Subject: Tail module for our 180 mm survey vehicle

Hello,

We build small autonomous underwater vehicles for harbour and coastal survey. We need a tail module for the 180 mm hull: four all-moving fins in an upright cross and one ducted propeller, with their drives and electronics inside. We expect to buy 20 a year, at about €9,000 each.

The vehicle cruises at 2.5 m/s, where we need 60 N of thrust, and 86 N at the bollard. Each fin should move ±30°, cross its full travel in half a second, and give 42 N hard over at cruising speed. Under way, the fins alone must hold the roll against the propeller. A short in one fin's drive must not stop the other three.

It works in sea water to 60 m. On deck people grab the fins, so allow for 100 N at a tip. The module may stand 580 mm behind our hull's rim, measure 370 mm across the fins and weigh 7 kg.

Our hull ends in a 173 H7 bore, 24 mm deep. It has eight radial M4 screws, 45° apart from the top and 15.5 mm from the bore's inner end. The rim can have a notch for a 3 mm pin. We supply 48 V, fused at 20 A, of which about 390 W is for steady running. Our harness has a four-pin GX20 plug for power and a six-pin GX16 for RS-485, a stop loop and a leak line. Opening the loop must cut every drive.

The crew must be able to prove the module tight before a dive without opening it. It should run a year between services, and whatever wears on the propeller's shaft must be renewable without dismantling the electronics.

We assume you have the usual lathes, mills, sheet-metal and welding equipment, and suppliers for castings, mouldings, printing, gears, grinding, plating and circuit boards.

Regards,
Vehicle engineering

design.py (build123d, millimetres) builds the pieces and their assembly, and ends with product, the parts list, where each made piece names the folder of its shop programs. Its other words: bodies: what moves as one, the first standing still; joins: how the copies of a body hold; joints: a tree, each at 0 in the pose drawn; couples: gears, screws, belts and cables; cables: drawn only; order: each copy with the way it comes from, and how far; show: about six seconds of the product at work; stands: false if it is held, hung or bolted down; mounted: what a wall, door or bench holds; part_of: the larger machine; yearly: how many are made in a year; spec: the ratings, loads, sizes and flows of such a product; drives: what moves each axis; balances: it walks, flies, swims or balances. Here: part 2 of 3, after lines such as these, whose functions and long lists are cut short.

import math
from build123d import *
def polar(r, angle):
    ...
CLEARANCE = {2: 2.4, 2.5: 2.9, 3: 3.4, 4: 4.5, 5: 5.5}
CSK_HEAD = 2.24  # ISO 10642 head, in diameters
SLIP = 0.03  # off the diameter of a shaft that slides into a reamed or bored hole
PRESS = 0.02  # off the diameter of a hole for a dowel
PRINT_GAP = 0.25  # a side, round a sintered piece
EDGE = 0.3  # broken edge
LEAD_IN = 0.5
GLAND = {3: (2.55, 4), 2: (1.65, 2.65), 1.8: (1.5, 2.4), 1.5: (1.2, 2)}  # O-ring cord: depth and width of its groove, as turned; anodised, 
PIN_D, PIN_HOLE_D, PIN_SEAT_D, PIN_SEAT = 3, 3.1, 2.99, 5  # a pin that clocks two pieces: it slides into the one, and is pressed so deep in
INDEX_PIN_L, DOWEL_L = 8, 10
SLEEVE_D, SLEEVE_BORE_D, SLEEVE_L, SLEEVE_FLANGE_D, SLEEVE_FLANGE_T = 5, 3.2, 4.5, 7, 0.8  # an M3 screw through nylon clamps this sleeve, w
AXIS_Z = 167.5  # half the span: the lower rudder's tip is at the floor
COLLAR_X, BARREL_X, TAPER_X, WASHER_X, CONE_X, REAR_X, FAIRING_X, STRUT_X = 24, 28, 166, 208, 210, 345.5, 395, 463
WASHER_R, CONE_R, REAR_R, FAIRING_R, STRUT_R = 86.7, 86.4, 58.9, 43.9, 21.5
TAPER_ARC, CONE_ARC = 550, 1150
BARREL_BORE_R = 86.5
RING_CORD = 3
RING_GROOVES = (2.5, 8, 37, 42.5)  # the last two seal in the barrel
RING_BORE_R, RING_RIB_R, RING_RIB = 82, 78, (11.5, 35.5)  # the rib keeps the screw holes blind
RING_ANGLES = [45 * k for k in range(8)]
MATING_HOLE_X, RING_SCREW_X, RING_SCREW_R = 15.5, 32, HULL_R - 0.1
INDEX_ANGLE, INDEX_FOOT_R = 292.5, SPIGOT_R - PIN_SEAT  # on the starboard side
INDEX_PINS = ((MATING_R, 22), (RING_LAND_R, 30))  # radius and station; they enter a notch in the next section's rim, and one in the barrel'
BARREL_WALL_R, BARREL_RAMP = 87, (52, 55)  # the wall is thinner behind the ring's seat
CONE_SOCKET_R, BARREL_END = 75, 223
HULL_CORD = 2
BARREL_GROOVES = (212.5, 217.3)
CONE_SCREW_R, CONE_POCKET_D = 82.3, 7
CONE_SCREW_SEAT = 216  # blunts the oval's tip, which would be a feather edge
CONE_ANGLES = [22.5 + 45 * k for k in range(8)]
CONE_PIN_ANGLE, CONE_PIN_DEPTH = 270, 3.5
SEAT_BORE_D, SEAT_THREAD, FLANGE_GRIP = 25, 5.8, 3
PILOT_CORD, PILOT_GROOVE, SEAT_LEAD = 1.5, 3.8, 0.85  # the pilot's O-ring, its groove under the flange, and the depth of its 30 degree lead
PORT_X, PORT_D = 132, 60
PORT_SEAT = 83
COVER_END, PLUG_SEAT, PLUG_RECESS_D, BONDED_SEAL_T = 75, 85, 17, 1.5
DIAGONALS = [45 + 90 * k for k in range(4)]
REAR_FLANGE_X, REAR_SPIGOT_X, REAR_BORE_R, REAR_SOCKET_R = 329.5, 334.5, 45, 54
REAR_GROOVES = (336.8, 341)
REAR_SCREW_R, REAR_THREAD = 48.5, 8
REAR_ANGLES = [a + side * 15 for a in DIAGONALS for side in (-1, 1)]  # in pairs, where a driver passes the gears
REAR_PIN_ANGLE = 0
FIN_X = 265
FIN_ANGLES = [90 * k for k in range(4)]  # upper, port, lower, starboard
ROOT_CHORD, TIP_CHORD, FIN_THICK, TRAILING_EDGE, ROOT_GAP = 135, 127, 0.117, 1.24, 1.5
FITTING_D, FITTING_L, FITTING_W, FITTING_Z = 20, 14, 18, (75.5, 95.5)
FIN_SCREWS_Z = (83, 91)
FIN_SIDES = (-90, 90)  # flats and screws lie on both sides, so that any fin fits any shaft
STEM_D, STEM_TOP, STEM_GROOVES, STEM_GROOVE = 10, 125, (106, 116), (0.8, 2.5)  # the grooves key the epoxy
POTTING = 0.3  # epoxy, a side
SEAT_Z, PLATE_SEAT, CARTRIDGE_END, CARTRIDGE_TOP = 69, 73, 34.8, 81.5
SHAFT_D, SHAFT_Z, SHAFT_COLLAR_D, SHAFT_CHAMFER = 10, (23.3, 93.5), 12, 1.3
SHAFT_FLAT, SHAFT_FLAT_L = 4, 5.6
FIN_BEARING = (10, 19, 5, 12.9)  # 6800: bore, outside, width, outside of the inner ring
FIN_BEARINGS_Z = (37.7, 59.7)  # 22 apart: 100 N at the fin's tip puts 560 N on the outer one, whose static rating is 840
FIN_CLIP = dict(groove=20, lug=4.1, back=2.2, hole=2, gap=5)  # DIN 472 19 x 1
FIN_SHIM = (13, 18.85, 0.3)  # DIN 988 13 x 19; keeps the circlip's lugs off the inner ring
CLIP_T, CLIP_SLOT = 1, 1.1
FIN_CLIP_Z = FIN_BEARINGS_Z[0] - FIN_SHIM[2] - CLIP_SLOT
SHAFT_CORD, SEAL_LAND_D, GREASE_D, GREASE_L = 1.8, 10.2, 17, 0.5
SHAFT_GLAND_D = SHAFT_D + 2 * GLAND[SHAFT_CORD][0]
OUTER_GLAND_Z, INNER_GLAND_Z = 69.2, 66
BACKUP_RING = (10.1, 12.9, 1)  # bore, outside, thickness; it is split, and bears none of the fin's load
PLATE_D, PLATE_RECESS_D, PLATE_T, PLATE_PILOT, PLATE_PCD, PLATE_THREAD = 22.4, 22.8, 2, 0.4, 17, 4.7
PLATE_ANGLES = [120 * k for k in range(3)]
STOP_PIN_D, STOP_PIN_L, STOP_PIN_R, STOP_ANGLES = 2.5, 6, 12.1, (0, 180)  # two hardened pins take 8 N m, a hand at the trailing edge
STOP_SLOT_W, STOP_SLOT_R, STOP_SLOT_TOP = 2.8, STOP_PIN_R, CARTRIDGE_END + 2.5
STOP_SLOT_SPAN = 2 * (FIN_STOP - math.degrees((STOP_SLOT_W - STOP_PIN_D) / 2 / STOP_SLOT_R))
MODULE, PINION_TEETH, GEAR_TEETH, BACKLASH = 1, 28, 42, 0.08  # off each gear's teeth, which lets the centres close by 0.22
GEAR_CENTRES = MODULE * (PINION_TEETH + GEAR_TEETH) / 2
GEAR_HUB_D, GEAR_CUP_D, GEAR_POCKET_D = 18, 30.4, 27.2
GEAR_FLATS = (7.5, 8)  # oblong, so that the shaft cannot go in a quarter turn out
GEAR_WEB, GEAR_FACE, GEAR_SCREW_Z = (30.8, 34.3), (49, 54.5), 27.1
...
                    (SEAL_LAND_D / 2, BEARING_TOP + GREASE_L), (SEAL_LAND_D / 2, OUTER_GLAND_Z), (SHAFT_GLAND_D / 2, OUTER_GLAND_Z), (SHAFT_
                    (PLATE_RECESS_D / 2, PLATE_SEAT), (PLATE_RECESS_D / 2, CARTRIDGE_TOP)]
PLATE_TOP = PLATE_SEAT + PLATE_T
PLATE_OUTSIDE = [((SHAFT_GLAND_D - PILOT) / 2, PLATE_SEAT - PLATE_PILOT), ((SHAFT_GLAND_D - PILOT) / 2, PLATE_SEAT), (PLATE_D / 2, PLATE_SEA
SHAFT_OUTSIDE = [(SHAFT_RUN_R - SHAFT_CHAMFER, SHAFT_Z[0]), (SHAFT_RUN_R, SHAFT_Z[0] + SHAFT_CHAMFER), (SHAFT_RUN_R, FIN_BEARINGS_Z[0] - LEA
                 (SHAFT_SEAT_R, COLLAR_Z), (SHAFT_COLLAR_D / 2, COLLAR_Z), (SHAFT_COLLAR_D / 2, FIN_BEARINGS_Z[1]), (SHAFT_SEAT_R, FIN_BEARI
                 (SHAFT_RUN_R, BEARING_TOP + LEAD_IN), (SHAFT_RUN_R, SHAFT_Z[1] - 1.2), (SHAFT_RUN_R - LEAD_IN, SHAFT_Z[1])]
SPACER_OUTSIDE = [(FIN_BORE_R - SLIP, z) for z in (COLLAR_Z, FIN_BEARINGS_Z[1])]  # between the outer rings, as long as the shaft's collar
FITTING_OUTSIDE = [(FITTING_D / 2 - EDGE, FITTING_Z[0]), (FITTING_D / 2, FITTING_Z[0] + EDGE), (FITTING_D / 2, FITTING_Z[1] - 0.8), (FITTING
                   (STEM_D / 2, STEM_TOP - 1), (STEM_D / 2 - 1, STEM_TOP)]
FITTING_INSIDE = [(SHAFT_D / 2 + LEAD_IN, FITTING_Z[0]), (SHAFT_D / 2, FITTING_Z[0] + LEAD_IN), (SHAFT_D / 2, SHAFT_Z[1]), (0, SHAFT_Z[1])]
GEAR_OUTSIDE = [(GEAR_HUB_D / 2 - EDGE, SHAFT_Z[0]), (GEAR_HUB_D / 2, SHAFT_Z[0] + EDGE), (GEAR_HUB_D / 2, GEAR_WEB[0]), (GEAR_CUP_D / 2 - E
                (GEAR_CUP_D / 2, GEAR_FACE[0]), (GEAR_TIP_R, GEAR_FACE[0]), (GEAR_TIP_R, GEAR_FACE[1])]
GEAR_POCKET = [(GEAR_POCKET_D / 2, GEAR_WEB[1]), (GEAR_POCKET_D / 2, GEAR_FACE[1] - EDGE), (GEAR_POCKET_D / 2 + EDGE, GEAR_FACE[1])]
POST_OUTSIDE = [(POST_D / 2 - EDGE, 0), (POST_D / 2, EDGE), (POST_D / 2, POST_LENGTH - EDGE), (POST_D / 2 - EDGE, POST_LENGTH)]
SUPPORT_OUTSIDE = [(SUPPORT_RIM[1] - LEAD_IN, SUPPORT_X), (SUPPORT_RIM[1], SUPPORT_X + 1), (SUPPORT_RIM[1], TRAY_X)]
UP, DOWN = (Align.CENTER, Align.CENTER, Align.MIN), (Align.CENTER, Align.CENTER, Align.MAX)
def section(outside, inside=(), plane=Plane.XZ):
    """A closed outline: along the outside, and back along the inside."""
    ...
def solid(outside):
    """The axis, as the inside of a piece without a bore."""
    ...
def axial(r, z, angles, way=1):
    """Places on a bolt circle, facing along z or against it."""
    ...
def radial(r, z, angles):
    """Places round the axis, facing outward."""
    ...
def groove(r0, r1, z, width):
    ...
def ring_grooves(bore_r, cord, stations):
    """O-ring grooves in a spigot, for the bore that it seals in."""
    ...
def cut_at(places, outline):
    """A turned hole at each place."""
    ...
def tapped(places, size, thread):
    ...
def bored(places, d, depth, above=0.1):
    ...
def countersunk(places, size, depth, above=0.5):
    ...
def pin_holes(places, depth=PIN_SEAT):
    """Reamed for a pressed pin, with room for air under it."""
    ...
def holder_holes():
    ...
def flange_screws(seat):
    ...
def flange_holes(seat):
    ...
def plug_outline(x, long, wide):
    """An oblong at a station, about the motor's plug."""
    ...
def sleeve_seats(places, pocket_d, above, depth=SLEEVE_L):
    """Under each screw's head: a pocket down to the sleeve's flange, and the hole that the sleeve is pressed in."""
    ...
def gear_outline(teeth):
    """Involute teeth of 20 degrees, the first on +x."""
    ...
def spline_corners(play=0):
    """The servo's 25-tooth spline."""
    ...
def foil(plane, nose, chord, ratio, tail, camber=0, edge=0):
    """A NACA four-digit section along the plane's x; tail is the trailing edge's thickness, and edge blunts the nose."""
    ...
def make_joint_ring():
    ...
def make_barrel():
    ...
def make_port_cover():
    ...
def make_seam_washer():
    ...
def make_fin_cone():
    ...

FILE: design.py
def make_rear_cone():
    with BuildPart() as cone:
        revolve(section(REAR_OUTSIDE, REAR_DRY_SIDE + REAR_MOTOR_SIDE), Axis.Z)
        ring_grooves(REAR_SOCKET_R, HULL_CORD, REAR_GROOVES)
        tapped(axial(REAR_SCREW_R, REAR_SPIGOT_X, REAR_ANGLES, -1), 3, REAR_THREAD)
        tapped(axial(MOTOR_SCREW_R, MOTOR_SEAT_X, MOTOR_ANGLES), 3, MOTOR_THREAD)
        tapped(axial(FAIRING_SCREW_R, FAIRING_X, FAIRING_ANGLES), 3, FAIRING_THREAD)
        pin_holes(axial(REAR_SCREW_R, REAR_SPIGOT_X, [REAR_PIN_ANGLE], -1))
        tapped([Location((*spot, BULKHEAD_X[0]), (180, 0, 0)) for spot in DRIVER_SCREWS], 3, DRIVER_THREAD)
        pin_holes(axial(MOTOR_SCREW_R, MOTOR_SEAT_X, [MOTOR_PIN_ANGLE]))
        thick = BULKHEAD_X[1] - BULKHEAD_X[0]
        extrude(plug_outline(BULKHEAD_X[0], *BULKHEAD_SLOT), amount=thick, mode=Mode.SUBTRACT)
        bored([Pos(*spot, BULKHEAD_X[1]) for spot in SOCKET_SCREWS], 3, thick)  # M3, dry at both ends
        bored(axial(DRAIN_R, BULKHEAD_X[1], [180]), DRAIN_D, thick)
    return cone.part


# ---------------------------------------------------------------- fin drive
def make_cartridge():
    with BuildPart() as cartridge:
        revolve(section(CARTRIDGE_OUTSIDE, CARTRIDGE_INSIDE), Axis.Z)
        revolve(section(CONE_OUTSIDE, solid(CONE_OUTSIDE), Plane((-FIN_X, 0, 0), x_dir=(0, 0, -1), z_dir=(0, -1, 0))), Axis.X, mode=Mode.INTERSECT)  # flush with the cone
        groove(SHAFT_D / 2, SHAFT_GLAND_D / 2, INNER_GLAND_Z, GLAND[SHAFT_CORD][1])
        groove(SHAFT_D / 2, FIN_CLIP["groove"] / 2, FIN_CLIP_Z, CLIP_SLOT)
        ring_grooves(SEAT_BORE_D / 2, PILOT_CORD, [SEAT_Z - PILOT_GROOVE])
        flange_holes(SEAT_Z)
        tapped(axial(PLATE_PCD / 2, PLATE_SEAT, PLATE_ANGLES), 2, PLATE_THREAD)
        with BuildSketch(Plane.XY.offset(CARTRIDGE_END)):  # the stop pins run here
            for a in STOP_ANGLES:
                SlotArc(Edge.make_circle(STOP_SLOT_R, start_angle=a - STOP_SLOT_SPAN / 2, end_angle=a + STOP_SLOT_SPAN / 2), STOP_SLOT_W)
        extrude(amount=STOP_SLOT_TOP - CARTRIDGE_END, mode=Mode.SUBTRACT)
    return cartridge.part


def make_seal_plate():
    with BuildPart() as plate:
        revolve(section(PLATE_OUTSIDE, [(SEAL_LAND_D / 2, z) for _, z in solid(PLATE_OUTSIDE)]), Axis.Z)
        countersunk(axial(PLATE_PCD / 2, PLATE_TOP, PLATE_ANGLES), 2, PLATE_T)
    return plate.part


def make_bearing_spacer():
    with BuildPart() as spacer:
        revolve(section(SPACER_OUTSIDE, [(GREASE_D / 2, z) for _, z in SPACER_OUTSIDE]), Axis.Z)
    return spacer.part


def make_fin_shaft():
    with BuildPart() as shaft:
        revolve(section(SHAFT_OUTSIDE, solid(SHAFT_OUTSIDE)), Axis.Z)
        for z, long in zip(FIN_SCREWS_Z, (SHAFT_FLAT_L, 2 * SHAFT_FLAT_L)):  # the lower flats are notches, so that a slack fin stays on
            with Locations(*radial(SHAFT_FLAT, z - SHAFT_FLAT_L / 2, FIN_SIDES)):
                Box(long, SHAFT_D, SHAFT_D, align=(Align.MAX, Align.CENTER, Align.MIN), mode=Mode.SUBTRACT)
        for across, sides in zip(GEAR_FLATS, ((0, 180), FIN_SIDES)):  # the flats that drive it
            with Locations(*radial((across - SLIP) / 2, SHAFT_Z[0], sides)):
                Box(GEAR_WEB[1] - SHAFT_Z[0], SHAFT_D, SHAFT_D, align=(Align.MAX, Align.CENTER, Align.MIN), mode=Mode.SUBTRACT)
    return shaft.part


def make_root_fitting():
    with BuildPart() as fitting:
        revolve(section(FITTING_OUTSIDE, FITTING_INSIDE + [(0, STEM_TOP)]), Axis.Z)
        Box(FITTING_L, FITTING_W, STEM_TOP, align=UP, mode=Mode.INTERSECT)
        for z in STEM_GROOVES:
            groove(STEM_D / 2 - STEM_GROOVE[0], STEM_D, z, STEM_GROOVE[1])
        for z in FIN_SCREWS_Z:
            bored(radial(FITTING_W / 2, z, FIN_SIDES), 4, FITTING_W / 2)  # M4
    return fitting.part


def make_fin():
    tail, nose_z, low = REAR_X - FIN_X, CONE_R + ROOT_GAP, REAR_R - 1
    chord = lambda z: ROOT_CHORD + (TIP_CHORD - ROOT_CHORD) * (z - nose_z) / (AXIS_Z - nose_z)
    with BuildPart() as fin:
        loft([foil(Plane.XY.offset(z), tail - chord(z), chord(z), FIN_THICK, TRAILING_EDGE) for z in (low, AXIS_Z)], ruled=True)
        front, back = CONE_X - FIN_X, tail + 0.1
        root = section([(back, low - 1), (back, REAR_R + ROOT_GAP), (front, nose_z, CONE_ARC), (front - 5, nose_z), (front - 5, low - 1)])
        extrude(root, amount=FITTING_D, both=True, mode=Mode.SUBTRACT)  # the root follows the cone
        with Locations((0, 0, FITTING_Z[1])):
            Box(FITTING_L + 2 * POTTING, 2 * FITTING_D, FITTING_Z[1], align=DOWN, mode=Mode.SUBTRACT)
            Cylinder(STEM_D / 2 + POTTING, STEM_TOP - FITTING_Z[1] + 1, align=UP, mode=Mode.SUBTRACT)
    return fin.part


def make_fin_gear():
    with BuildPart() as gear:
        revolve(section(GEAR_OUTSIDE[:-2] + [(GEAR_CUP_D / 2, GEAR_FACE[1])], solid(GEAR_OUTSIDE)), Axis.Z)
        extrude(Pos(0, 0, GEAR_FACE[0]) * gear_outline(GEAR_TEETH), amount=GEAR_FACE[1] - GEAR_FACE[0], dir=(0, 0, 1))
        revolve(section(GEAR_POCKET, solid(GEAR_POCKET)), Axis.Z, mode=Mode.SUBTRACT)
        Box(*GEAR_FLATS, GEAR_FACE[1], align=UP, mode=Mode.SUBTRACT)
        bored(radial(GEAR_HUB_D / 2, GEAR_SCREW_Z, [180]), 4, GEAR_HUB_D / 2)  # M4, facing the bow
        bored(axial(STOP_PIN_R, GEAR_WEB[1], STOP_ANGLES), STOP_PIN_D - PRESS, GEAR_WEB[1] - GEAR_WEB[0])
    return gear.part


def make_servo_pinion():
    with BuildPart() as pinion:
        extrude(gear_outline(PINION_TEETH), amount=PINION_W, dir=(0, 0, 1))
        with BuildSketch():
            Polygon(*spline_corners(SLIP), align=None)
        extrude(amount=SPLINE_Z[1] - SPLINE_Z[0], mode=Mode.SUBTRACT)
        Cylinder(SPLINE_ROOT_D / 2, PINION_W - PINION_WEB, align=UP, mode=Mode.SUBTRACT)  # room for the broach's chips
        Cylinder(CLEARANCE[3] / 2, PINION_W, align=UP, mode=Mode.SUBTRACT)
        bored(axial(PINION_HOLE_R, PINION_W, PINION_HOLE_ANGLES), PINION_HOLE_D, PINION_W)
    return pinion.part


def holder_outline():
    """The servos' ears lie on its four straight sides, and their leads pass through its bore."""
    with BuildSketch() as outline:
        Rectangle(2 * SERVO_Z, 2 * SERVO_Z)
        Rectangle(2 * HOLDER_CORNER_R, 2 * HOLDER_CORNER_R, rotation=45, mode=Mode.INTERSECT)
        Circle(HOLDER_BORE_R, mode=Mode.SUBTRACT)
    return outline.sketch


def make_servo_holder():
    with BuildPart() as holder:
        extrude(holder_outline(), amount=HOLDER_T)
        bored(axial(POST_R, HOLDER_T, POST_ANGLES), CLEARANCE[4], HOLDER_T)
        tapped(holder_holes(), 4, HOLDER_THREAD)
    return holder.part


def carrier_outline():
    """A ring with four arms that reach in between the servos."""
    with BuildSketch() as outline:
        Circle(CARRIER_R[1])
        Circle(CARRIER_R[0], mode=Mode.SUBTRACT)
        for a in POST_ANGLES:
            SlotCenterPoint(polar((POST_R + CARRIER_R[0]) / 2, a), polar(POST_R, a), CARRIER_ARM_W)
        fillet([v for v in outline.vertices() if abs(math.hypot(v.X, v.Y) - CARRIER_R[0]) < 0.01 and abs(v.Y) > 1], CARRIER_FILLET)
    return outline.sketch


def make_carrier_plate():
    with BuildPart() as plate:
        extrude(carrier_outline(), amount=CARRIER_T)
        bored(axial(POST_R, CARRIER_T, POST_ANGLES) + axial(CARRIER_SCREW_R, CARRIER_T, CARRIER_ANGLES), CLEARANCE[4], CARRIER_T)
        bored(axial(CARRIER_SCREW_R, CARRIER_T, CARRIER_PIN_ANGLES), PIN_HOLE_D, CARRIER_T)
    return plate.part


def make_core_post():
    with BuildPart() as post:
        revolve(section(POST_OUTSIDE, solid(POST_OUTSIDE)), Axis.Z)
        tapped(axial(0, 0, [0], -1) + axial(0, POST_LENGTH, [0]), 4, POST_THREAD)
    return post.part


# ---------------------------------------------------------------- electronics
def tray_floor():
    with BuildSketch() as floor:
        Polygon(*TRAY_FLOOR, align=None)
        for middle, long, wide in TRAY_WINDOWS:
            with Locations(middle):
                RectangleRounded(long, wide, TRAY_CORNER, mode=Mode.SUBTRACT)
    return floor.sketch


def make_tray():
    bend = TRAY_SETBACK
    with BuildPart() as tray:
        extrude(tray_floor(), amount=TRAY_T)
        for (x, y), turn, width, high in TRAY_FLANGES:
            with BuildPart(mode=Mode.PRIVATE) as flange:
                extrude(section([(-bend, 0), (0, bend, bend), (0, high), (-TRAY_T, high), (-TRAY_T, bend), (-bend, TRAY_T, -TRAY_BEND_R)]), amount=width / 2, both=True)
                fillet(flange.edges().filter_by(Axis.X).group_by(Axis.Z)[-1], TRAY_CORNER)
            add(Location((x, y, 0), (0, 0, turn)) * flange.part)
        for x, holes in ((TRAY_X, TRAY_FRONT_HOLES), (TRAY_END - TRAY_T, TRAY_BACK_HOLES)):
            with BuildSketch(Plane.YZ.offset(x)):
                for y, z, d in holes:
                    with Locations((y, z)):
                        Circle(d / 2)
            extrude(amount=TRAY_T, mode=Mode.SUBTRACT)
        bored([Pos(x, y, TRAY_T) for x, y in TRAY_NUTS], CLINCH_HOLE_D, TRAY_T)
    return tray.part


def make_tray_support():
    with BuildPart() as support:
        revolve(section(SUPPORT_OUTSIDE, [(SUPPORT_RIM[0], z) for _, z in solid(SUPPORT_OUTSIDE)]), Axis.Z)
        ring_grooves(RING_BORE_R, HULL_CORD, [SUPPORT_GROOVE_X])
        with BuildSketch(Plane.XY.offset(SUPPORT_X)):
            for side, boss in zip((-1, 1), SUPPORT_BOSSES):
                for a in SUPPORT_SPOKES:
                    SlotCenterPoint((Vector(boss) + Vector(polar(SUPPORT_RIM[0], side * a))) / 2, boss, SUPPORT_SPOKE_W)
            with Locations(*SUPPORT_BOSSES):
                Circle(SUPPORT_BOSS_D / 2)
                Circle((CLEARANCE[3] + PRINT_GAP) / 2, mode=Mode.SUBTRACT)
        extrude(amount=SUPPORT_T)
    return support.part


def make_controller_board():
    with BuildPart() as board:
        with BuildSketch():
            RectangleRounded(BOARD_L, BOARD_W, BOARD_CORNER)
            with Locations(*BOARD_HOLES):
                Circle(BOARD_HOLE_D / 2, mode=Mode.SUBTRACT)
            with Locations(*POWER_PLUGS.values()), GridLocations(0, POWER_PLUG_PITCH, 1, 2):
                Circle(POWER_PIN_D / 2, mode=Mode.SUBTRACT)
        extrude(amount=BOARD_T)
    return board.part

# ---------------------------------------------------------------- thruster
def make_motor_housing():
    with BuildPart() as housing:
        revolve(section(MOTOR_OUTSIDE, MOTOR_INSIDE), Axis.Z)
        ring_grooves(MOTOR_R, PILOT_CORD, [MOTOR_GROOVE_X])
        bored(axial(MOTOR_SCREW_R, MOTOR_SEAT_X + MOTOR_FLANGE_T, MOTOR_ANGLES), CLEARANCE[3], MOTOR_FLANGE_T)
        bored(axial(MOTOR_SCREW_R, MOTOR_SEAT_X + MOTOR_FLANGE_T, [MOTOR_PIN_ANGLE]), PIN_HOLE_D, MOTOR_FLANGE_T)
        tapped(axial(SEAL_SCREW_R, MOTOR_END, DIAGONALS + ANODE_ANGLES), 3, MOTOR_THREAD)
    return housing.part


def make_lead_guard():
    """Its rim stops on the stator; a jig clocks it from the housing's dowel hole while it is bonded."""
    with BuildPart() as guard:
        revolve(section(GUARD_OUTSIDE, [(GUARD_BORE_R, GUARD_X), (GUARD_BORE_R, GUARD_END)]), Axis.Z)
        extrude(plug_outline(GUARD_X, *GUARD_SNOUT), amount=-GUARD_SNOUT_L)
        chamfer(guard.faces().sort_by(Axis.Z)[0].edges(), EDGE)
        extrude(plug_outline(GUARD_X, *PLUG_POCKET), amount=-GUARD_SNOUT_L, mode=Mode.SUBTRACT)
        extrude(plug_outline(GUARD_X, *PLUG_WINDOW), amount=GUARD_FLOOR, mode=Mode.SUBTRACT)
        with Locations((0, 0, GUARD_X)):  # the snout is open toward the rotor's way
            Cylinder(GUARD_BORE_R, GUARD_SNOUT_L, align=DOWN, mode=Mode.SUBTRACT)
            Box(2 * MOTOR_PLUG_R, GUARD_GAP_W, GUARD_SNOUT_L, align=DOWN, mode=Mode.SUBTRACT)
        bored(axial(DRAIN_R, STATOR_X, [180]), DRAIN_D, STATOR_X - GUARD_X)
    return guard.part


def make_socket_holder():
    face, back = BULKHEAD_X[0], MOTOR_SOCKET_X - GUARD_FLOOR
    with BuildPart() as holder:
        extrude(plug_outline(face, *SOCKET_HOLDER_PLATE), amount=-SOCKET_HOLDER_T)
        extrude(plug_outline(face, *SOCKET_HOLDER_BOSS), amount=back - face)
        extrude(plug_outline(face, *PLUG_POCKET), amount=MOTOR_SOCKET_X - face, mode=Mode.SUBTRACT)
        extrude(plug_outline(face, *PLUG_WINDOW), amount=back - face, mode=Mode.SUBTRACT)
        bored([Pos(*spot, face) for spot in SOCKET_SCREWS], SLEEVE_D + 2 * SOCKET_FLOAT, SOCKET_HOLDER_T)
    return holder.part


def make_screw_sleeve():
    """The screw's head bears at z = 0."""
    with BuildPart() as sleeve:
        revolve(section(SLEEVE_OUTSIDE, [(SLEEVE_BORE_D / 2, z) for _, z in solid(SLEEVE_OUTSIDE)]), Axis.Z)
    return sleeve.part


def make_bearing_cap():
    with BuildPart() as cap:
        revolve(section(BEARING_CAP_OUTSIDE, BEARING_CAP_INSIDE), Axis.Z)
    return cap.part


def make_seal_housing():
    with BuildPart() as housing:
        revolve(section(SEAL_HOUSING_OUTSIDE, SEAL_HOUSING_INSIDE), Axis.Z)
        ring_grooves(SEAL_PILOT_D / 2, PILOT_CORD, [SEAL_GROOVE_X])
        bored(axial(SEAL_SCREW_R, MOTOR_END + MOTOR_FLANGE_T, DIAGONALS + ANODE_ANGLES), CLEARANCE[3], MOTOR_FLANGE_T)
        with Locations(*radial(NOSE_FLAT_R, NOSE_FLAT_X, NOSE_ANGLES)):
            Box(NOSE_X[1] - NOSE_FLAT_X, NOSE_D, 1, align=(Align.MAX, Align.CENTER, Align.MIN), mode=Mode.SUBTRACT)
        bored(radial(NECK_R, RINSE_X, RINSE_ANGLES), RINSE_D, NECK_R)
        bored(radial(NOSE_R, NOSE_SCREW_X, NOSE_ANGLES), 3, NOSE_R - NOSE_BORE_D / 2 + 1)  # M3, on the wet side of the seals
    return housing.part


def make_anode():
    """Notched in front for the heads of the seal housing's screws, and behind for those of its own."""
    with BuildPart() as anode:
        revolve(section(ANODE_OUTSIDE, ANODE_INSIDE), Axis.Z)
        for x, angles in ((ANODE_X[0], DIAGONALS), (ANODE_SEAT_X, ANODE_ANGLES)):
            with BuildSketch(Plane.XY.offset(x)):
                for a in angles:
                    SlotCenterPoint(polar(ANODE_R[0], a), polar(SEAL_SCREW_R, a), ANODE_NOTCH_W)
            extrude(amount=ANODE_NOTCH, mode=Mode.SUBTRACT)
        bored(axial(SEAL_SCREW_R, ANODE_SEAT_X, ANODE_ANGLES), CLEARANCE[3], ANODE_SEAT_X - ANODE_X[0])
    return anode.part


def make_seal_spacer():
    with BuildPart() as spacer:
        revolve(section(SEAL_SPACER_OUTSIDE, [(SEAL_SPACER_BORE_D / 2, z) for _, z in SEAL_SPACER_OUTSIDE]), Axis.Z)
    return spacer.part


def make_propeller_shaft():
    with BuildPart() as shaft:
        revolve(section(PROP_SHAFT_OUTSIDE, solid(PROP_SHAFT_OUTSIDE)), Axis.Z)
        groove(MOTOR_CLIP["groove"] / 2, PROP_SHAFT_D, SEAT_END_X, CLIP_SLOT)
        tapped([Pos(0, 0, PROP_SHAFT_END)], 5, PROP_THREAD)
        groove(PROP_RUN_R - SEAL_TRACK_T, PROP_SHAFT_D, SEAL_TRACK_X[0], SEAL_TRACK_X[1] - SEAL_TRACK_X[0])
        bored(radial(CROSS_PIN_L / 2, ROTOR_PIN_X, [0]), CROSS_PIN_D - PRESS, CROSS_PIN_L)
        r, mouth = DRIVE_HOLE_D / 2, DRIVE_HOLE_MOUTH / 2
        cut_at(radial(PROP_RUN_R, DRIVE_PIN_X, [0, 180]), [(0, 0.1), (mouth + 0.1, 0.1), (r, r - mouth), (r, -PROP_RUN_R), (0, -PROP_RUN_R)])
    return shaft.part


def make_rotor_hub():
    with BuildPart() as hub:
        revolve(section(ROTOR_HUB_OUTSIDE, ROTOR_HUB_INSIDE), Axis.Z)
        bored(radial(ROTOR_NECK_D / 2, ROTOR_PIN_X, [0]), CROSS_PIN_D - PRESS, ROTOR_NECK_D + 0.1)
    return hub.part


def make_fairing():
    with BuildPart() as fairing:
        revolve(section([(FAIRING_R, FAIRING_X), (STRUT_R, FAIRING_END)], FAIRING_INSIDE), Axis.Z)
        deep, long, span = FAIRING_LUG
        lug_r = MOTOR_RECESS_R - PRINT_GAP
        for a in FAIRING_ANGLES:
            lug = [(lug_r - deep, FAIRING_X - long), (lug_r - LEAD_IN, FAIRING_X - long), (lug_r, FAIRING_X - long + LEAD_IN), (lug_r, FAIRING_X), (lug_r - deep, FAIRING_X)]
            revolve(Rot(0, 0, a - span / 2) * section(lug), Axis.Z, span)
        with BuildSketch(*radial(FAIRING_INSIDE[2][0] - 3, sum(SLOT_X) / 2, SLOT_ANGLES)):
            RectangleRounded(SLOT_X[1] - SLOT_X[0], SLOT_W, SLOT_CORNER)
        extrude(amount=FAIRING_R, mode=Mode.SUBTRACT)
        seats = axial(FAIRING_SCREW_R, FAIRING_SEAT_X, FAIRING_ANGLES)
        sleeve_seats(seats, FAIRING_POCKET_D, SLOT_X[1] - FAIRING_SEAT_X)  # oval where they break out
        bored(radial(NOSE_SCREW_SEAT, NOSE_SCREW_X, NOSE_ANGLES), NOSE_POCKET_D, 0, above=STRUT_R)
    return fairing.part


def make_strut_ring():
    bore_r, spigot_r, lip_x = NOSE_D / 2, FAIRING_INSIDE[-1][0] - PRINT_GAP, INLET_X + LIP_R
    with BuildPart() as ring:
        hub = [(spigot_r - LEAD_IN, NOSE_X[0]), (spigot_r, NOSE_X[0] + LEAD_IN), (spigot_r, STRUT_X), (STRUT_R, STRUT_X), STRUT_COLLAR, (STRUT_HUB_R, STRUT_COLLAR[1]), (STRUT_HUB_R, STRUT_END)]
        revolve(section(hub, [(bore_r + LEAD_IN, NOSE_X[0]), (bore_r, NOSE_X[0] + LEAD_IN), (bore_r, STRUT_END)]), Axis.Z)
        inlet = [(INLET_R - LIP_R, INLET_X), (INLET_R, lip_x, LIP_R), (DUCT_R, DUCT_X), (DUCT_SPIGOT_R, DUCT_X), (DUCT_SPIGOT_R, THROAT_X[0] - LEAD_IN), (DUCT_SPIGOT_R - LEAD_IN, THROAT_X[0]),
                 (THROAT_R, THROAT_X[0]), (INLET_R - 1.7 * LIP_R, INLET_X + 0.3 * LIP_R, BELL_ARC)]
        revolve(section([(*inlet[0], LIP_R), *inlet[1:]]), Axis.Z)
        with BuildPart(mode=Mode.PRIVATE) as strut:
            for r, nose in (STRUT_ROOT, STRUT_TIP):
                with BuildSketch(Plane.YZ.offset(r)):
                    with Locations((0, (nose + STRUT_END - LEAD_IN) / 2)):
                        SlotOverall(STRUT_END - LEAD_IN - nose, STRUT_T, rotation=90)
            loft(ruled=True)
        with PolarLocations(0, STRUTS, start_angle=STRUT_FIRST):
            add(strut.part)
        sleeve_seats(radial(NOSE_SCREW_SEAT, NOSE_SCREW_X, NOSE_ANGLES), NOSE_POCKET_D, STRUT_R - NOSE_SCREW_SEAT + 1, SLEEVE_L + 1)
        bored(radial(DUCT_SPIGOT_R, DUCT_SCREW_X, DUCT_ANGLES), 3.5, DUCT_INSERT_L + LEAD_IN)  # M2.5 inserts
    return ring.part


def make_duct():
    socket_r, lip_x = DUCT_SPIGOT_R + PRINT_GAP, OUTLET_X - OUTLET_LIP
    with BuildPart() as duct:
        outside = [(DUCT_R, DUCT_X), (OUTLET_R, lip_x), (OUTLET_R - OUTLET_LIP, OUTLET_X, OUTLET_LIP), (OUTLET_R - 2 * OUTLET_LIP, lip_x, OUTLET_LIP)]
        inside = [(socket_r + EDGE, DUCT_X), (socket_r, DUCT_X + EDGE), (socket_r, THROAT_X[0]), (THROAT_R, THROAT_X[0]), (THROAT_R, THROAT_X[1])]
        revolve(section(outside, inside), Axis.Z)
        countersunk(radial(DUCT_SCREW_R, DUCT_SCREW_X, DUCT_ANGLES), 2.5, DUCT_SCREW_R - DUCT_SPIGOT_R + 1, above=2)
    return duct.part


def make_propeller():
    """Left-handed; the drive pin turns it and takes its thrust, and the hub cap holds it astern."""
    with BuildPart() as propeller:
        with BuildPart(mode=Mode.PRIVATE) as blade:
            rows = []
            for r, chord, thick in BLADE_ROWS:
                along = (0, *polar(1, 180 - math.degrees(math.atan(PROP_PITCH / (2 * math.pi * r)))))
                rows.append(foil(Plane((r, 0, BLADE_X), x_dir=along, z_dir=(1, 0, 0)), -chord / 2, chord, (thick - BLADE_EDGE) / chord, BLADE_EDGE, BLADE_CAMBER, BLADE_EDGE))
            loft(rows)
            Cylinder(PROP_D / 2, OUTLET_X, align=UP, mode=Mode.INTERSECT)
        hub = [(HUB_R[0], HUB_X[0]), (HUB_R[1], HUB_X[1]), (HUB_R[2], HUB_X[2], HUB_ARC)]
        revolve(section(hub, [(PROP_SHAFT_D / 2 + LEAD_IN, HUB_X[0]), (PROP_SHAFT_D / 2, HUB_X[0] + LEAD_IN), (PROP_SHAFT_D / 2, HUB_X[2])]), Axis.Z)
        with PolarLocations(0, BLADES):
            add(blade.part)
        with BuildSketch(Plane.XY.offset(HUB_X[0])):  # takes the drive pin
            Rectangle(CROSS_PIN_L + 1, CROSS_PIN_D + 2 * PRINT_GAP)
        extrude(amount=DRIVE_PIN_X + CROSS_PIN_D / 2 - HUB_X[0], mode=Mode.SUBTRACT)
    return propeller.part


def make_hub_cap():
    with BuildPart() as cap:
        revolve(section(CAP_OUTSIDE, [(CLEARANCE[5] / 2, z) for _, z in solid(CAP_OUTSIDE)]), Axis.Z)
    return cap.part


# ---------------------------------------------------------------- bought parts
def shank(d, length):
    return [(0, -length), (0.38 * d, -length), (d / 2, 0.12 * d - length)]


def hexagon(flats, z, depth, mode):
    with BuildSketch(Plane.XY.offset(z), mode=Mode.PRIVATE) as outline:
        RegularPolygon(flats / 2, 6, major_radius=False)
    extrude(outline.sketch, amount=-depth, mode=mode)


def make_cap_screw(d, length):
    head, key = {3: (5.5, 2.5)}[d]
    with BuildPart() as screw:
        revolve(section([*shank(d, length), (d / 2, 0), (head / 2, 0), (head / 2, 0.9 * d), (head / 2 - 0.09 * d, d), (0, d)]), Axis.Z)
        hexagon(key, d, 0.55 * d, Mode.SUBTRACT)
    return screw.part


def make_button_screw(d, length):
    head, high, key = {3: (5.7, 1.65, 2), 4: (7.6, 2.2, 2.5)}[d]
    with BuildPart() as screw:
        revolve(section([*shank(d, length), (d / 2, 0), (head / 2, 0), (head / 2, 0.15 * high), (0.62 * key, high, 0.6 * head), (0, high)]), Axis.Z)
        hexagon(key, high, 0.6 * high, Mode.SUBTRACT)
    return screw.part


def make_countersunk_screw(d, length):
    head, key = CSK_HEAD * d, {2: 1.3, 2.5: 1.5, 3: 2}[d]
    with BuildPart() as screw:
        revolve(section([*shank(d, length), (d / 2, (d - head) / 2), (head / 2, 0), (0, 0)]), Axis.Z)
        hexagon(key, 0, 0.44 * d, Mode.SUBTRACT)
    return screw.part


def make_set_screw(d, length):
    with BuildPart() as screw:
        revolve(section([*shank(d, length), (d / 2, 0), (0, 0)]), Axis.Z)
        hexagon(d / 2, 0, 0.39 * length, Mode.SUBTRACT)
    return screw.part


def make_hub_bolt():
    """ISO 4017 M5 x 20."""
    with BuildPart() as bolt:
        revolve(section([*shank(5, 20), (2.5, 0), (4, 0), (4.7, 0.5), (4.7, 3), (4, 3.5), (0, 3.5)]), Axis.Z)
        hexagon(8, 3.5, 23.5, Mode.INTERSECT)
    return bolt.part


def make_ring(bore, outside, high, align=UP):
    """A washer, a backup ring, an insert or a bearing's ring."""
    with BuildPart() as ring:
        Cylinder(outside / 2, high, align=align)
        Cylinder(bore / 2, high, align=align, mode=Mode.SUBTRACT)
    return ring.part


def make_bearing(size):
    """Inner ring with its raceway, and outer ring with balls and shields."""
    bore, outside, width, land = size
    track, ball = (outside + bore) / 4, 0.135 * (outside - bore)
    with BuildPart() as inner:
        add(make_ring(bore, land, width))
        with Locations((0, 0, width / 2)):
            Torus(track, ball + 0.02, mode=Mode.SUBTRACT)
    with BuildPart() as outer:
        add(make_ring(land + 0.1, outside, width))
        with Locations((0, 0, width / 2)):
            Torus(track, ball)
        for z in (0, width - EDGE):
            groove(land / 2, (outside - land + bore) / 2, z, EDGE)
    return inner.part, outer.part


def make_o_ring(bore, cord):
    with BuildPart() as ring:
        Torus((bore + cord) / 2, cord / 2)
    return ring.part


def make_piston_ring(bore_r, cord):
    """An O-ring stretched into the middle of its gland."""
    return make_o_ring(2 * bore_r - GLAND[cord][0] - cord, cord)


def make_dowel(d, length):
    with BuildPart() as pin:
        Cylinder(d / 2, length, align=UP)
        chamfer(pin.edges().filter_by(GeomType.CIRCLE), 0.1 * d)
    return pin.part


def make_circlip(groove, lug, back, hole, gap):
    outer = groove / 2
    reach, across = outer - lug + hole, gap / 2 + hole
    turn = math.asin(across / reach)
    with BuildPart() as clip:
        with BuildSketch() as flat:
            Circle(outer + back)
            with Locations((0, -0.2 * back)):
                Circle(outer - 0.8 * back, mode=Mode.SUBTRACT)
            with Locations(Rot(0, 0, math.degrees(turn)) * Pos(-gap / 4, -outer)):
                Rectangle(2 * hole + gap / 2, 2 * lug)
            mirror(about=Plane.YZ)
            Circle(outer, mode=Mode.INTERSECT)
            Rectangle(gap, groove, align=(Align.CENTER, Align.MAX), mode=Mode.SUBTRACT)
            fillet(flat.vertices(), 0.2 * back)
            with Locations(*[(side * across, -reach * math.cos(turn)) for side in (-1, 1)]):
                Circle(hole / 2, mode=Mode.SUBTRACT)
        extrude(amount=CLIP_T)
    return clip.part


def make_shaft_circlip(groove, lug, back, hole, wide, gap):
    inner, across = groove / 2, (gap + wide) / 2
    with BuildPart() as clip:
        with BuildSketch() as flat:
            with Locations((0, 0.2 * back)):
                Circle(inner + 0.8 * back)
            with Locations(*[(side * across, -0.6 * inner) for side in (-1, 1)]):
                Rectangle(wide, inner + lug, align=(Align.CENTER, Align.MAX))
            Circle(inner + lug, mode=Mode.INTERSECT)
            Circle(inner, mode=Mode.SUBTRACT)
            Rectangle(gap, inner + 2 * lug, align=(Align.CENTER, Align.MAX), mode=Mode.SUBTRACT)
            fillet(flat.vertices(), 0.15 * back)
            with Locations(*[(side * across, -math.sqrt((inner + lug - hole) ** 2 - across**2)) for side in (-1, 1)]):
                Circle(hole / 2, mode=Mode.SUBTRACT)
        extrude(amount=CLIP_T)
    return clip.part


def make_wave_washer(bore, outside, thick, high):
    wave = lambda d: Edge.make_spline([(*polar(d / 2, a), (high - thick) / 2 * (1 + math.cos(math.radians(3 * a)))) for a in range(0, 360, 10)], periodic=True)
    with BuildPart() as washer:
        extrude(Face.make_surface_from_curves(wave(bore), wave(outside)), amount=thick, dir=(0, 0, 1))
    return washer.part


def make_clinch_nut():
    with BuildPart() as nut:
        revolve(section([(CLINCH_HOLE_D / 2, -0.9), (CLINCH_HOLE_D / 2, 0), (3.15, 0), (3.15, 1.5)], [(1.5, -0.9), (1.5, 1.5)]), Axis.Z)
    return nut.part


def make_standoff(d, flats, length):
    """Male-female, with a stud and a thread of two diameters."""
    with BuildPart() as standoff:
        hexagon(flats, length, length, Mode.ADD)
        revolve(section([*shank(d, 2 * d), (d / 2, 0), (0, 0)]), Axis.Z)
        bored([Pos(0, 0, length)], d, 2 * d)
    return standoff.part


def make_servo_case():
    with BuildPart() as case:
        with Locations((SERVO_MID, 0, -SERVO_DOWN)):
            Box(SERVO_L, SERVO_W, SERVO_UP + SERVO_DOWN, align=UP)
        fillet(case.edges().filter_by(Axis.Z), 1)
        with Locations((SERVO_NOSE, 0, SERVO_LEAD_UP - SERVO_DOWN)):
            Box(*SERVO_GROMMET, align=(Align.MIN, Align.CENTER, Align.CENTER))
        with BuildSketch():
            with Locations((SERVO_MID, 0)):
                RectangleRounded(SERVO_EARS, SERVO_W, 1.6)
            with Locations(*SERVO_HOLES):
                Circle(SERVO_HOLE_D / 2, mode=Mode.SUBTRACT)
        extrude(amount=SERVO_EAR_T)
        with BuildSketch(Plane.XY.offset(SERVO_UP)):
            Circle(SERVO_COLLAR_D / 2)
            with Locations((-8, 0)):
                Circle(5)
        extrude(amount=SERVO_COLLAR_H)
        bored([Pos(0, 0, SERVO_UP + SERVO_COLLAR_H)], SPLINE_D + 0.1, 2)
    return case.part


def make_servo_output():
    with BuildPart() as output:
        low = SERVO_UP + SERVO_COLLAR_H - 2
        with Locations((0, 0, low)):
            Cylinder(SPLINE_D / 2, SPLINE_Z[0] - low, align=UP)
        with BuildSketch(Plane.XY.offset(SPLINE_Z[0])):
            Polygon(*spline_corners(-0.01), align=None)
        extrude(amount=SPLINE_Z[1] - SPLINE_Z[0])
        bored([Pos(0, 0, SPLINE_Z[1])], 3, SPLINE_THREAD)
    return output.part


def make_stator():
    with BuildPart() as stack:
        add(make_ring(STATOR_BORE_D, STATOR_D, STATOR_L))
        with PolarLocations(STATOR_BORE_D / 2, STATOR_SLOTS):
            Box(2.4, 1.2, STATOR_L, align=UP, mode=Mode.SUBTRACT)
    return stack.part


def make_windings():
    inner, outer = WINDING_R
    with BuildPart() as windings:
        for z, way in ((0, -1), (STATOR_L, 1)):
            end = z + way * WINDING_L
            revolve(section([(inner, z), (outer, z), (outer, end - way), (outer - 1, end), (inner + 1, end), (inner, end - way)]), Axis.Z)
            with Locations((0, 0, end)), PolarLocations((inner + outer) / 2, STATOR_SLOTS, start_angle=10):
                Box(outer - inner + 2, 0.8, 1.5 * WINDING_L, mode=Mode.SUBTRACT)
    return windings.part


def make_rotor():
    long = STATOR_L + 2 * ROTOR_OVERHANG
    with BuildPart() as rotor:
        add(make_ring(ROTOR_BORE_D, ROTOR_D, long))
        with PolarLocations(ROTOR_D / 2, ROTOR_POLES):
            Box(4, 0.5, long, align=UP, mode=Mode.SUBTRACT)
    return rotor.part


def make_lip_seal():
    """Its back lies on z = 0; the lip opens aft, to the sea. Lip and rim are drawn free, a little into shaft and bore."""
    shaft, bore, w = PROP_RUN_R - 0.3, MOTOR_BEARING[1] / 2 + 0.1, LIP_SEAL_W
    with BuildPart() as seal:
        revolve(section([(bore - 0.4, 0), (bore, 0.7), (bore, w - 0.7), (bore - 0.4, w), (bore - 1.6, w), (bore - 1.6, 2), (shaft + 2, 2), (shaft + 2, w - 0.6), (shaft + 1.4, w - 0.6),
                         (shaft, w - 2), (shaft + 0.6, 2), (shaft + 0.6, 0)]), Axis.Z)
    return seal.part


def make_vacuum_plug():
    """DIN 908 M10 x 1."""
    with BuildPart() as plug:
        revolve(section([(0, -8), (4.3, -8), (5, -7.3), (5, -1.5), (4.2, -1.5), (4.2, 0), (7, 0), (7, 2.5), (6.5, 3), (0, 3)]), Axis.Z)
        hexagon(5, 3, 5, Mode.SUBTRACT)
    return plug.part


def make_bonded_seal_lip():
    with BuildPart() as lip:
        revolve(section([(5.35, 0.45), (5.6, -0.22), (5.8, -0.22), (6.3, 0), (6.3, 1.5), (5.8, 1.72), (5.6, 1.72), (5.35, 1.05)]), Axis.Z)
    return lip.part


def make_socket(thread, front, flange, back, cup, inside, nut, pins, circle, pin):
    """A GX panel socket and its nut; the flange bears at z = 0, and the plug comes from +z."""
    with BuildPart() as socket:
        revolve(section([(0, -back), (thread / 2, -back), (thread / 2, -2.5), (flange / 2, -2.5), (flange / 2, 0), (thread / 2, 0), (thread / 2, front - 0.4), (thread / 2 - 0.4, front),
                         (inside / 2, front), (inside / 2, 1), (0, 1)]), Axis.Z)
        with Locations((0, inside / 2, 1)):
            Box(2.2, 1.2, front, align=UP, mode=Mode.SUBTRACT)  # the plug's key
        with Locations((0, 0, -back - cup)), PolarLocations(circle / 2, pins, start_angle=180 / pins):
            Cylinder(pin / 2, back + cup + front - 2, align=UP)
    with BuildPart() as lock:
        hexagon(nut, TRAY_T + 2, 2, Mode.ADD)
        Cylinder(thread / 2, front, align=UP, mode=Mode.SUBTRACT)
    return socket.part, lock.part


def make_power_unit(ribs):
    """A potted module in a ribbed aluminium case."""
    with BuildPart() as unit:
        with BuildSketch():
            RectangleRounded(UNIT_BASE[0], UNIT_W, 3)
            with GridLocations(UNIT_HOLES, 0, 2, 1):
                Circle(CLEARANCE[3] / 2, mode=Mode.SUBTRACT)
        extrude(amount=UNIT_BASE[1])
        Box(UNIT_BODY[0], UNIT_W, UNIT_BODY[1], align=UP)
        with Locations((0, 0, UNIT_BODY[1])), GridLocations(0, UNIT_W / (ribs + 1), 1, ribs):
            Box(UNIT_BODY[0], 2, 3, align=DOWN, mode=Mode.SUBTRACT)
    return unit.part


def make_plug(long, wide, high):
    """A keyed board socket with its plug in it; the row of contacts runs along y."""
    with BuildPart() as plug:
        Box(wide, long, 0.55 * high, align=UP)
        Box(wide - 1, long - 1, high, align=UP)
        with Locations((wide / 2 - 0.3, 0, 0.3 * high)):
            Box(1.2, 2, 0.5 * high, align=UP)  # key
    return plug.part


def make_motor_plug():
    """The shroud of an MR30, on the motor."""
    long, wide, deep = MOTOR_SOCKET_NOSE
    with BuildPart() as plug:
        extrude(plug_outline(GUARD_X, *MOTOR_PLUG_SIZE), amount=-MOTOR_PLUG_L)
        extrude(plug_outline(GUARD_X - MOTOR_PLUG_L, long + 0.1, wide + 0.1), amount=deep + EDGE, mode=Mode.SUBTRACT)
        chamfer(plug.faces().sort_by(Axis.Z)[0].inner_wires()[0].edges(), EDGE)
    return plug.part


def make_motor_socket():
    long, wide, deep = MOTOR_SOCKET_NOSE
    with BuildPart() as socket:
        extrude(plug_outline(MOTOR_SOCKET_X, *MOTOR_PLUG_SIZE), amount=MOTOR_SOCKET_L)
        extrude(plug_outline(MOTOR_SOCKET_X + MOTOR_SOCKET_L, long, wide), amount=deep)
        chamfer(socket.faces().sort_by(Axis.Z)[-1].edges(), EDGE)
    return socket.part


def make_leak_probe():
    with BuildPart() as probe:
        Box(PROBE_L, PROBE_W, PROBE_H, align=UP)
        with Locations((-3, 0, PROBE_H)), GridLocations(0, 4, 1, 2):
            Box(14, 1.5, 0.5, align=UP)  # electrodes
    return probe.part


def make_pressure_sensor():
    with BuildPart() as sensor:
        Box(*GAUGE_BODY, align=UP)
        with GridLocations(0, GAUGE_PITCH, 1, 4):
            Box(*GAUGE_LEAD, align=UP)  # a lead on either side
        bored([Pos(0, 0, GAUGE_BODY[2])], *GAUGE_PORT)
    return sensor.part


# ---------------------------------------------------------------- places
HULL = Location(Plane((0, 0, AXIS_Z), x_dir=(0, 0, 1), z_dir=(1, 0, 0)))
FINS = [Location((FIN_X, 0, AXIS_Z), (a, 0, 0)) for a in FIN_ANGLES]
SERVOS = [fin * Pos(-GEAR_CENTRES, 0, SERVO_Z) for fin in FINS]
OUTPUTS = [servo * Rot(0, 0, 180 / PINION_TEETH) for servo in SERVOS]
PORT = Location((PORT_X, 0, AXIS_Z), (180, 0, 0))
TRAY = Pos(0, 0, AXIS_Z - TRAY_DROP)
BOARD = TRAY * Pos(BOARD_X, 0, TRAY_T + STANDOFF_L)
SOCKETS = [TRAY * Location(Plane((TRAY_X + TRAY_T, side * SOCKET_Y, SOCKET_Z), x_dir=(0, -1, 0), z_dir=(-1, 0, 0))) for side in (-1, 1)]
SUPPORT_SCREWS = [HULL * Location((*boss, SUPPORT_X), (180, 0, 0)) for boss in SUPPORT_BOSSES]
DRIVER = HULL * Location(Plane((DRIVER_UP, 0, BULKHEAD_X[0]), x_dir=(0, 1, 0), z_dir=(0, 0, -1)))  # its x is to port, its y up
HOLDER_SLEEVES = [HULL * Location((*spot, BULKHEAD_X[0] - SLEEVE_L), (180, 0, 0)) for spot in SOCKET_SCREWS]
PROBES = [Pos(PROBE_X, 0, AXIS_Z - math.sqrt(BARREL_WALL_R**2 - (PROBE_W / 2) ** 2)), HULL * Location(Plane((-MOTOR_PROBE_R, 0, BULKHEAD_X[0]), x_dir=(0, -1, 0), z_dir=(0, 0, -1)))]
INDEX_PLACES = [HULL * radial(INDEX_FOOT_R, x, [INDEX_ANGLE])[0] for _, x in INDEX_PINS] + [HULL * axial(REAR_SCREW_R, REAR_SPIGOT_X + PIN_SEAT, [REAR_PIN_ANGLE], -1)[0]]

DOWELS = [HULL * p for p in axial(CONE_SCREW_R, WASHER_X - PIN_SEAT, [CONE_PIN_ANGLE]) + axial(CARRIER_SCREW_R, CONE_STEP_X + PIN_SEAT, CARRIER_PIN_ANGLES, -1)
          + axial(MOTOR_SCREW_R, MOTOR_SEAT_X - PIN_SEAT, [MOTOR_PIN_ANGLE])]
RING_SCREWS = [HULL * p for p in radial(RING_SCREW_R, RING_SCREW_X, RING_ANGLES)]
FAIRING_SCREWS = [HULL * p for p in axial(FAIRING_SCREW_R, FAIRING_SEAT_X, FAIRING_ANGLES)]
NOSE_SCREWS = [HULL * p for p in radial(NOSE_SCREW_SEAT, NOSE_SCREW_X, NOSE_ANGLES)]
DUCT_SCREWS = [HULL * p for p in radial(DUCT_SCREW_R, DUCT_SCREW_X, DUCT_ANGLES)]


def station(x):
    return HULL * Pos(0, 0, x)


def in_grooves(cord, stations):
    return [station(x + GLAND[cord][1] / 2) for x in stations]


def cross_pin(x):
    return HULL * radial(-CROSS_PIN_L / 2, x, [0])[0]


if __name__ == "__main__":
    cartridge, seal_plate, fin_shaft, root_fitting, fin_blade = make_cartridge(), make_seal_plate(), make_fin_shaft(), make_root_fitting(), make_fin()
    fin_gear, servo_pinion, servo_case, servo_output = make_fin_gear(), make_servo_pinion(), make_servo_case(), make_servo_output()
    fin_inner, fin_outer, bearing_spacer = *make_bearing(FIN_BEARING), make_bearing_spacer()
    motor_inner, motor_outer = make_bearing(MOTOR_BEARING)
    fin_clip, shim, lip_seal, backup_ring = make_circlip(**FIN_CLIP), make_ring(*FIN_SHIM), make_lip_seal(), make_ring(*BACKUP_RING)
    spigot_ring, barrel_ring, rear_ring = make_piston_ring(BARREL_BORE_R, RING_CORD), make_piston_ring(CONE_SOCKET_R, HULL_CORD), make_piston_ring(REAR_SOCKET_R, HULL_CORD)
    pilot_ring, shaft_ring = make_piston_ring(SEAT_BORE_D / 2, PILOT_CORD), make_o_ring(SHAFT_D, SHAFT_CORD)
    cap_3x10, cap_3x12, cap_3x14, screw_sleeve = make_cap_screw(3, 10), make_cap_screw(3, 12), make_cap_screw(3, 14), make_screw_sleeve()
    csk_2x6, csk_25x6, csk_3x8 = make_countersunk_screw(2, 6), make_countersunk_screw(2.5, 6), make_countersunk_screw(3, 8)
    button_3x6, button_3x8, button_3x12, button_4x8, button_4x12, button_4x20 = (make_button_screw(*size) for size in ((3, 6), (3, 8), (3, 12), (4, 8), (4, 12), (4, 20)))
    set_4x5, stop_pin, pin_3x18 = make_set_screw(4, 5), make_dowel(STOP_PIN_D, STOP_PIN_L), make_dowel(CROSS_PIN_D, CROSS_PIN_L)
    index_pin, dowel, insert_25, clinch_nut = make_dowel(PIN_D, INDEX_PIN_L), make_dowel(PIN_D, DOWEL_L), make_ring(2.5, 3.5, DUCT_INSERT_L, DOWN), make_clinch_nut()
    servo_holder, post, standoff, leak_probe = make_servo_holder(), make_core_post(), make_standoff(3, 5.5, STANDOFF_L), make_leak_probe()
    power_socket, power_nut = make_socket(**POWER_SOCKET)
    signal_socket, signal_nut = make_socket(**SIGNAL_SOCKET)
    power_plug, servo_plug, leak_plug = make_plug(10.2, 5.2, POWER_PLUG_H), make_plug(7.6, 5.8, SERVO_PLUG_H), make_plug(7.4, 5.8, SIGNAL_PLUG_H)
    pilot_ring_z = PILOT_GROOVE - GLAND[PILOT_CORD][1] / 2
    shaft_rings_z = (INNER_GLAND_Z + GLAND[SHAFT_CORD][1] / 2, OUTER_GLAND_Z + BACKUP_RING[2] + GLAND[SHAFT_CORD][1] / 2)

    assembly = Compound(children=[
        HULL * make_fin_cone(),  # Fin cone-1
        HULL * make_joint_ring(),  # Joint ring-1
        HULL * make_barrel(),  # Barrel-1
        station(WASHER_X) * make_seam_washer(),  # Seam washer-1
        HULL * make_rear_cone(),  # Rear cone-1
        *[p * spigot_ring for p in in_grooves(RING_CORD, RING_GROOVES)],  # Spigot O-ring
        *[p * barrel_ring for p in in_grooves(HULL_CORD, BARREL_GROOVES)],  # Barrel O-ring
        *[p * rear_ring for p in in_grooves(HULL_CORD, REAR_GROOVES)],  # Rear cone O-ring
        *[p * csk_3x8 for p in RING_SCREWS],  # Ring screw
        *[HULL * p * cap_3x14 for p in axial(CONE_SCREW_R, CONE_SCREW_SEAT, CONE_ANGLES)],  # Cone screw
        *[HULL * p * cap_3x12 for p in axial(REAR_SCREW_R, REAR_FLANGE_X, REAR_ANGLES, -1)],  # Rear cone screw
        *[p * index_pin for p in INDEX_PLACES],  # Index pin
        *[p * dowel for p in DOWELS],  # Dowel
        *[f * cartridge for f in FINS],  # Cartridge
        *[f * Pos(0, 0, SEAT_Z - pilot_ring_z) * pilot_ring for f in FINS],  # Pilot O-ring
        *[f * p * button_3x8 for f in FINS for p in flange_screws(SEAT_Z)],  # Flange screw
        *[f * Pos(0, 0, z) * shaft_ring for f in FINS for z in shaft_rings_z],  # Shaft O-ring
        *[f * Pos(0, 0, OUTER_GLAND_Z) * backup_ring for f in FINS],  # Backup ring
        *[f * seal_plate for f in FINS],  # Seal plate
        *[f * p * csk_2x6 for f in FINS for p in axial(PLATE_PCD / 2, PLATE_TOP, PLATE_ANGLES)],  # Seal plate screw
        *[f * Pos(0, 0, z) * fin_outer for f in FINS for z in FIN_BEARINGS_Z],  # Fin bearing outer
        *[f * Pos(0, 0, z) * fin_inner for f in FINS for z in FIN_BEARINGS_Z],  # Fin bearing inner
        *[f * bearing_spacer for f in FINS],  # Bearing spacer
        *[f * Pos(0, 0, FIN_BEARINGS_Z[0] - FIN_SHIM[2]) * shim for f in FINS],  # Fin shim
        *[f * Pos(0, 0, FIN_BEARINGS_Z[0] - FIN_SHIM[2] - CLIP_T) * fin_clip for f in FINS],  # Fin circlip
        *[f * fin_shaft for f in FINS],  # Fin shaft
        *[f * root_fitting for f in FINS],  # Root fitting
        *[f * p * set_4x5 for f in FINS for side in FIN_SIDES for z in FIN_SCREWS_Z for p in radial(SHAFT_FLAT + 5, z, [side])],  # Fin screw
        *[f * fin_blade for f in FINS],  # Fin
        *[f * fin_gear for f in FINS],  # Fin gear
        *[f * p * set_4x5 for f in FINS for p in radial((GEAR_FLATS[0] - SLIP) / 2 + 5, GEAR_SCREW_Z, [180])],  # Gear screw
        *[f * p * stop_pin for f in FINS for p in axial(STOP_PIN_R, GEAR_WEB[0], STOP_ANGLES)],  # Stop pin
        *[s * servo_case for s in SERVOS],  # Servo case
        *[o * servo_output for o in OUTPUTS],  # Servo output
        *[o * Pos(0, 0, SPLINE_Z[0]) * servo_pinion for o in OUTPUTS],  # Servo pinion
        *[o * Pos(0, 0, SPLINE_Z[0] + PINION_W) * button_3x6 for o in OUTPUTS],  # Pinion screw
        *[station(x) * servo_holder for x in HOLDER_X],  # Servo holder
        *[s * Pos(x, y, SERVO_EAR_T) * button_4x8 for s in SERVOS for x, y in SERVO_HOLES],  # Servo screw
        station(CARRIER_X) * make_carrier_plate(),  # Carrier plate-1
        *[HULL * p * post for p in axial(POST_R, POST_X, POST_ANGLES)],  # Core post
        *[HULL * p * button_4x12 for p in axial(CARRIER_SCREW_R, CARRIER_X, CARRIER_ANGLES, -1)],  # Carrier screw
        *[HULL * p * button_4x20 for p in axial(POST_R, HOLDER_X[0] + HOLDER_T, POST_ANGLES) + axial(POST_R, TRAY_END - TRAY_T, POST_ANGLES, -1)],  # Holder screw
        TRAY * make_tray(),  # Tray-1
        *[TRAY * Location((x, y, 0), (180, 0, 0)) * clinch_nut for x, y in TRAY_NUTS],  # Clinch nut
        *[HULL * Pos(*boss, TRAY_X + TRAY_T) * clinch_nut for boss in SUPPORT_BOSSES],  # Clinch nut
        HULL * make_tray_support(),  # Tray support-1
        in_grooves(HULL_CORD, [SUPPORT_GROOVE_X])[0] * make_piston_ring(RING_BORE_R, HULL_CORD),  # Support O-ring-1
        *[p * button_3x12 for p in SUPPORT_SCREWS],  # Support screw
        DRIVER * make_power_unit(7),  # Speed controller-1
        TRAY * Pos(BOARD_X, REGULATOR_Y, TRAY_T) * make_power_unit(4),  # Servo regulator-1
        HULL * make_socket_holder(),  # Socket holder-1
        HULL * make_motor_socket(),  # Motor socket-1
        *[p * button_3x12 for p in HOLDER_SLEEVES],  # Socket holder screw
        *[DRIVER * Pos(y, 0, UNIT_BASE[1]) * button_3x8 for _, y in DRIVER_SCREWS],  # Module screw
        *[TRAY * Pos(x, y, TRAY_T + UNIT_BASE[1]) * button_3x8 for x, y in REGULATOR_SCREWS],  # Module screw
        *[BOARD * Pos(u, v, BOARD_T) * button_3x6 for u, v in BOARD_HOLES],  # Board screw
        *[BOARD * Pos(u, v, -STANDOFF_L) * standoff for u, v in BOARD_HOLES],  # Board standoff
        BOARD * make_controller_board(),  # Controller board-1
        *[BOARD * Pos(u, v, BOARD_T) * power_plug for u, v in POWER_PLUGS.values()],  # Power plug
        *[BOARD * Pos(u, v, BOARD_T) * servo_plug for u, v in SERVO_PLUGS.values()],  # Servo plug
        BOARD * Pos(*BUS_PLUG, BOARD_T) * make_plug(17.4, 5.8, SIGNAL_PLUG_H),  # Bus plug-1
        *[BOARD * Pos(u, v, BOARD_T) * leak_plug for u, v in LEAK_PLUGS.values()],  # Leak plug
        BOARD * Pos(*GAUGE_SPOT, BOARD_T) * make_pressure_sensor(),  # Pressure sensor-1
        SOCKETS[0] * power_socket,  # Power socket-1
        SOCKETS[0] * power_nut,  # Power socket nut-1
        SOCKETS[1] * signal_socket,  # Signal socket-1
        SOCKETS[1] * signal_nut,  # Signal socket nut-1
        *[p * leak_probe for p in PROBES],  # Leak probe
        PORT * make_port_cover(),  # Port cover-1
        PORT * Pos(0, 0, PORT_SEAT - pilot_ring_z) * pilot_ring,  # Pilot O-ring-5
        *[PORT * p * button_3x8 for p in flange_screws(PORT_SEAT)],  # Flange screw
        PORT * Pos(0, 0, PLUG_SEAT) * make_ring(12.6, 16, BONDED_SEAL_T),  # Bonded seal ring-1
        PORT * Pos(0, 0, PLUG_SEAT) * make_bonded_seal_lip(),  # Bonded seal lip-1
        PORT * Pos(0, 0, PLUG_SEAT + BONDED_SEAL_T) * make_vacuum_plug(),  # Vacuum plug-1
        HULL * make_motor_housing(),  # Motor housing-1
        in_grooves(PILOT_CORD, [MOTOR_GROOVE_X])[0] * make_piston_ring(MOTOR_R, PILOT_CORD),  # Motor O-ring-1
        *[HULL * p * cap_3x10 for p in axial(MOTOR_SCREW_R, MOTOR_SEAT_X + MOTOR_FLANGE_T, MOTOR_ANGLES)],  # Motor screw
        station(STATOR_X) * make_stator(),  # Stator-1
        station(STATOR_X) * make_windings(),  # Stator windings-1
        HULL * make_lead_guard(),  # Lead guard-1
        HULL * make_motor_plug(),  # Motor plug-1
        station(ROTOR_X) * make_rotor(),  # Rotor-1
        HULL * make_rotor_hub(),  # Rotor hub-1
        HULL * make_propeller_shaft(),  # Propeller shaft-1
        *[cross_pin(x) * pin_3x18 for x in (ROTOR_PIN_X, DRIVE_PIN_X)],  # Cross pin
        *[station(x) * motor_outer for x in MOTOR_BEARINGS_X],  # Motor bearing outer
        *[station(x) * motor_inner for x in MOTOR_BEARINGS_X],  # Motor bearing inner
        station(WAVE_WASHER_X) * make_wave_washer(**WAVE_WASHER),  # Wave washer-1
        station(SEAT_END_X) * make_shaft_circlip(**MOTOR_CLIP),  # Motor circlip-1
        HULL * make_bearing_cap(),  # Bearing cap-1
        HULL * make_seal_housing(),  # Seal housing-1
        in_grooves(PILOT_CORD, [SEAL_GROOVE_X])[0] * make_piston_ring(SEAL_PILOT_D / 2, PILOT_CORD),  # Seal housing O-ring-1
        *[HULL * p * cap_3x10 for p in axial(SEAL_SCREW_R, MOTOR_END + MOTOR_FLANGE_T, DIAGONALS)],  # Seal housing screw
        *[station(x) * lip_seal for x in LIP_SEALS_X],  # Lip seal
        HULL * make_seal_spacer(),  # Seal spacer-1
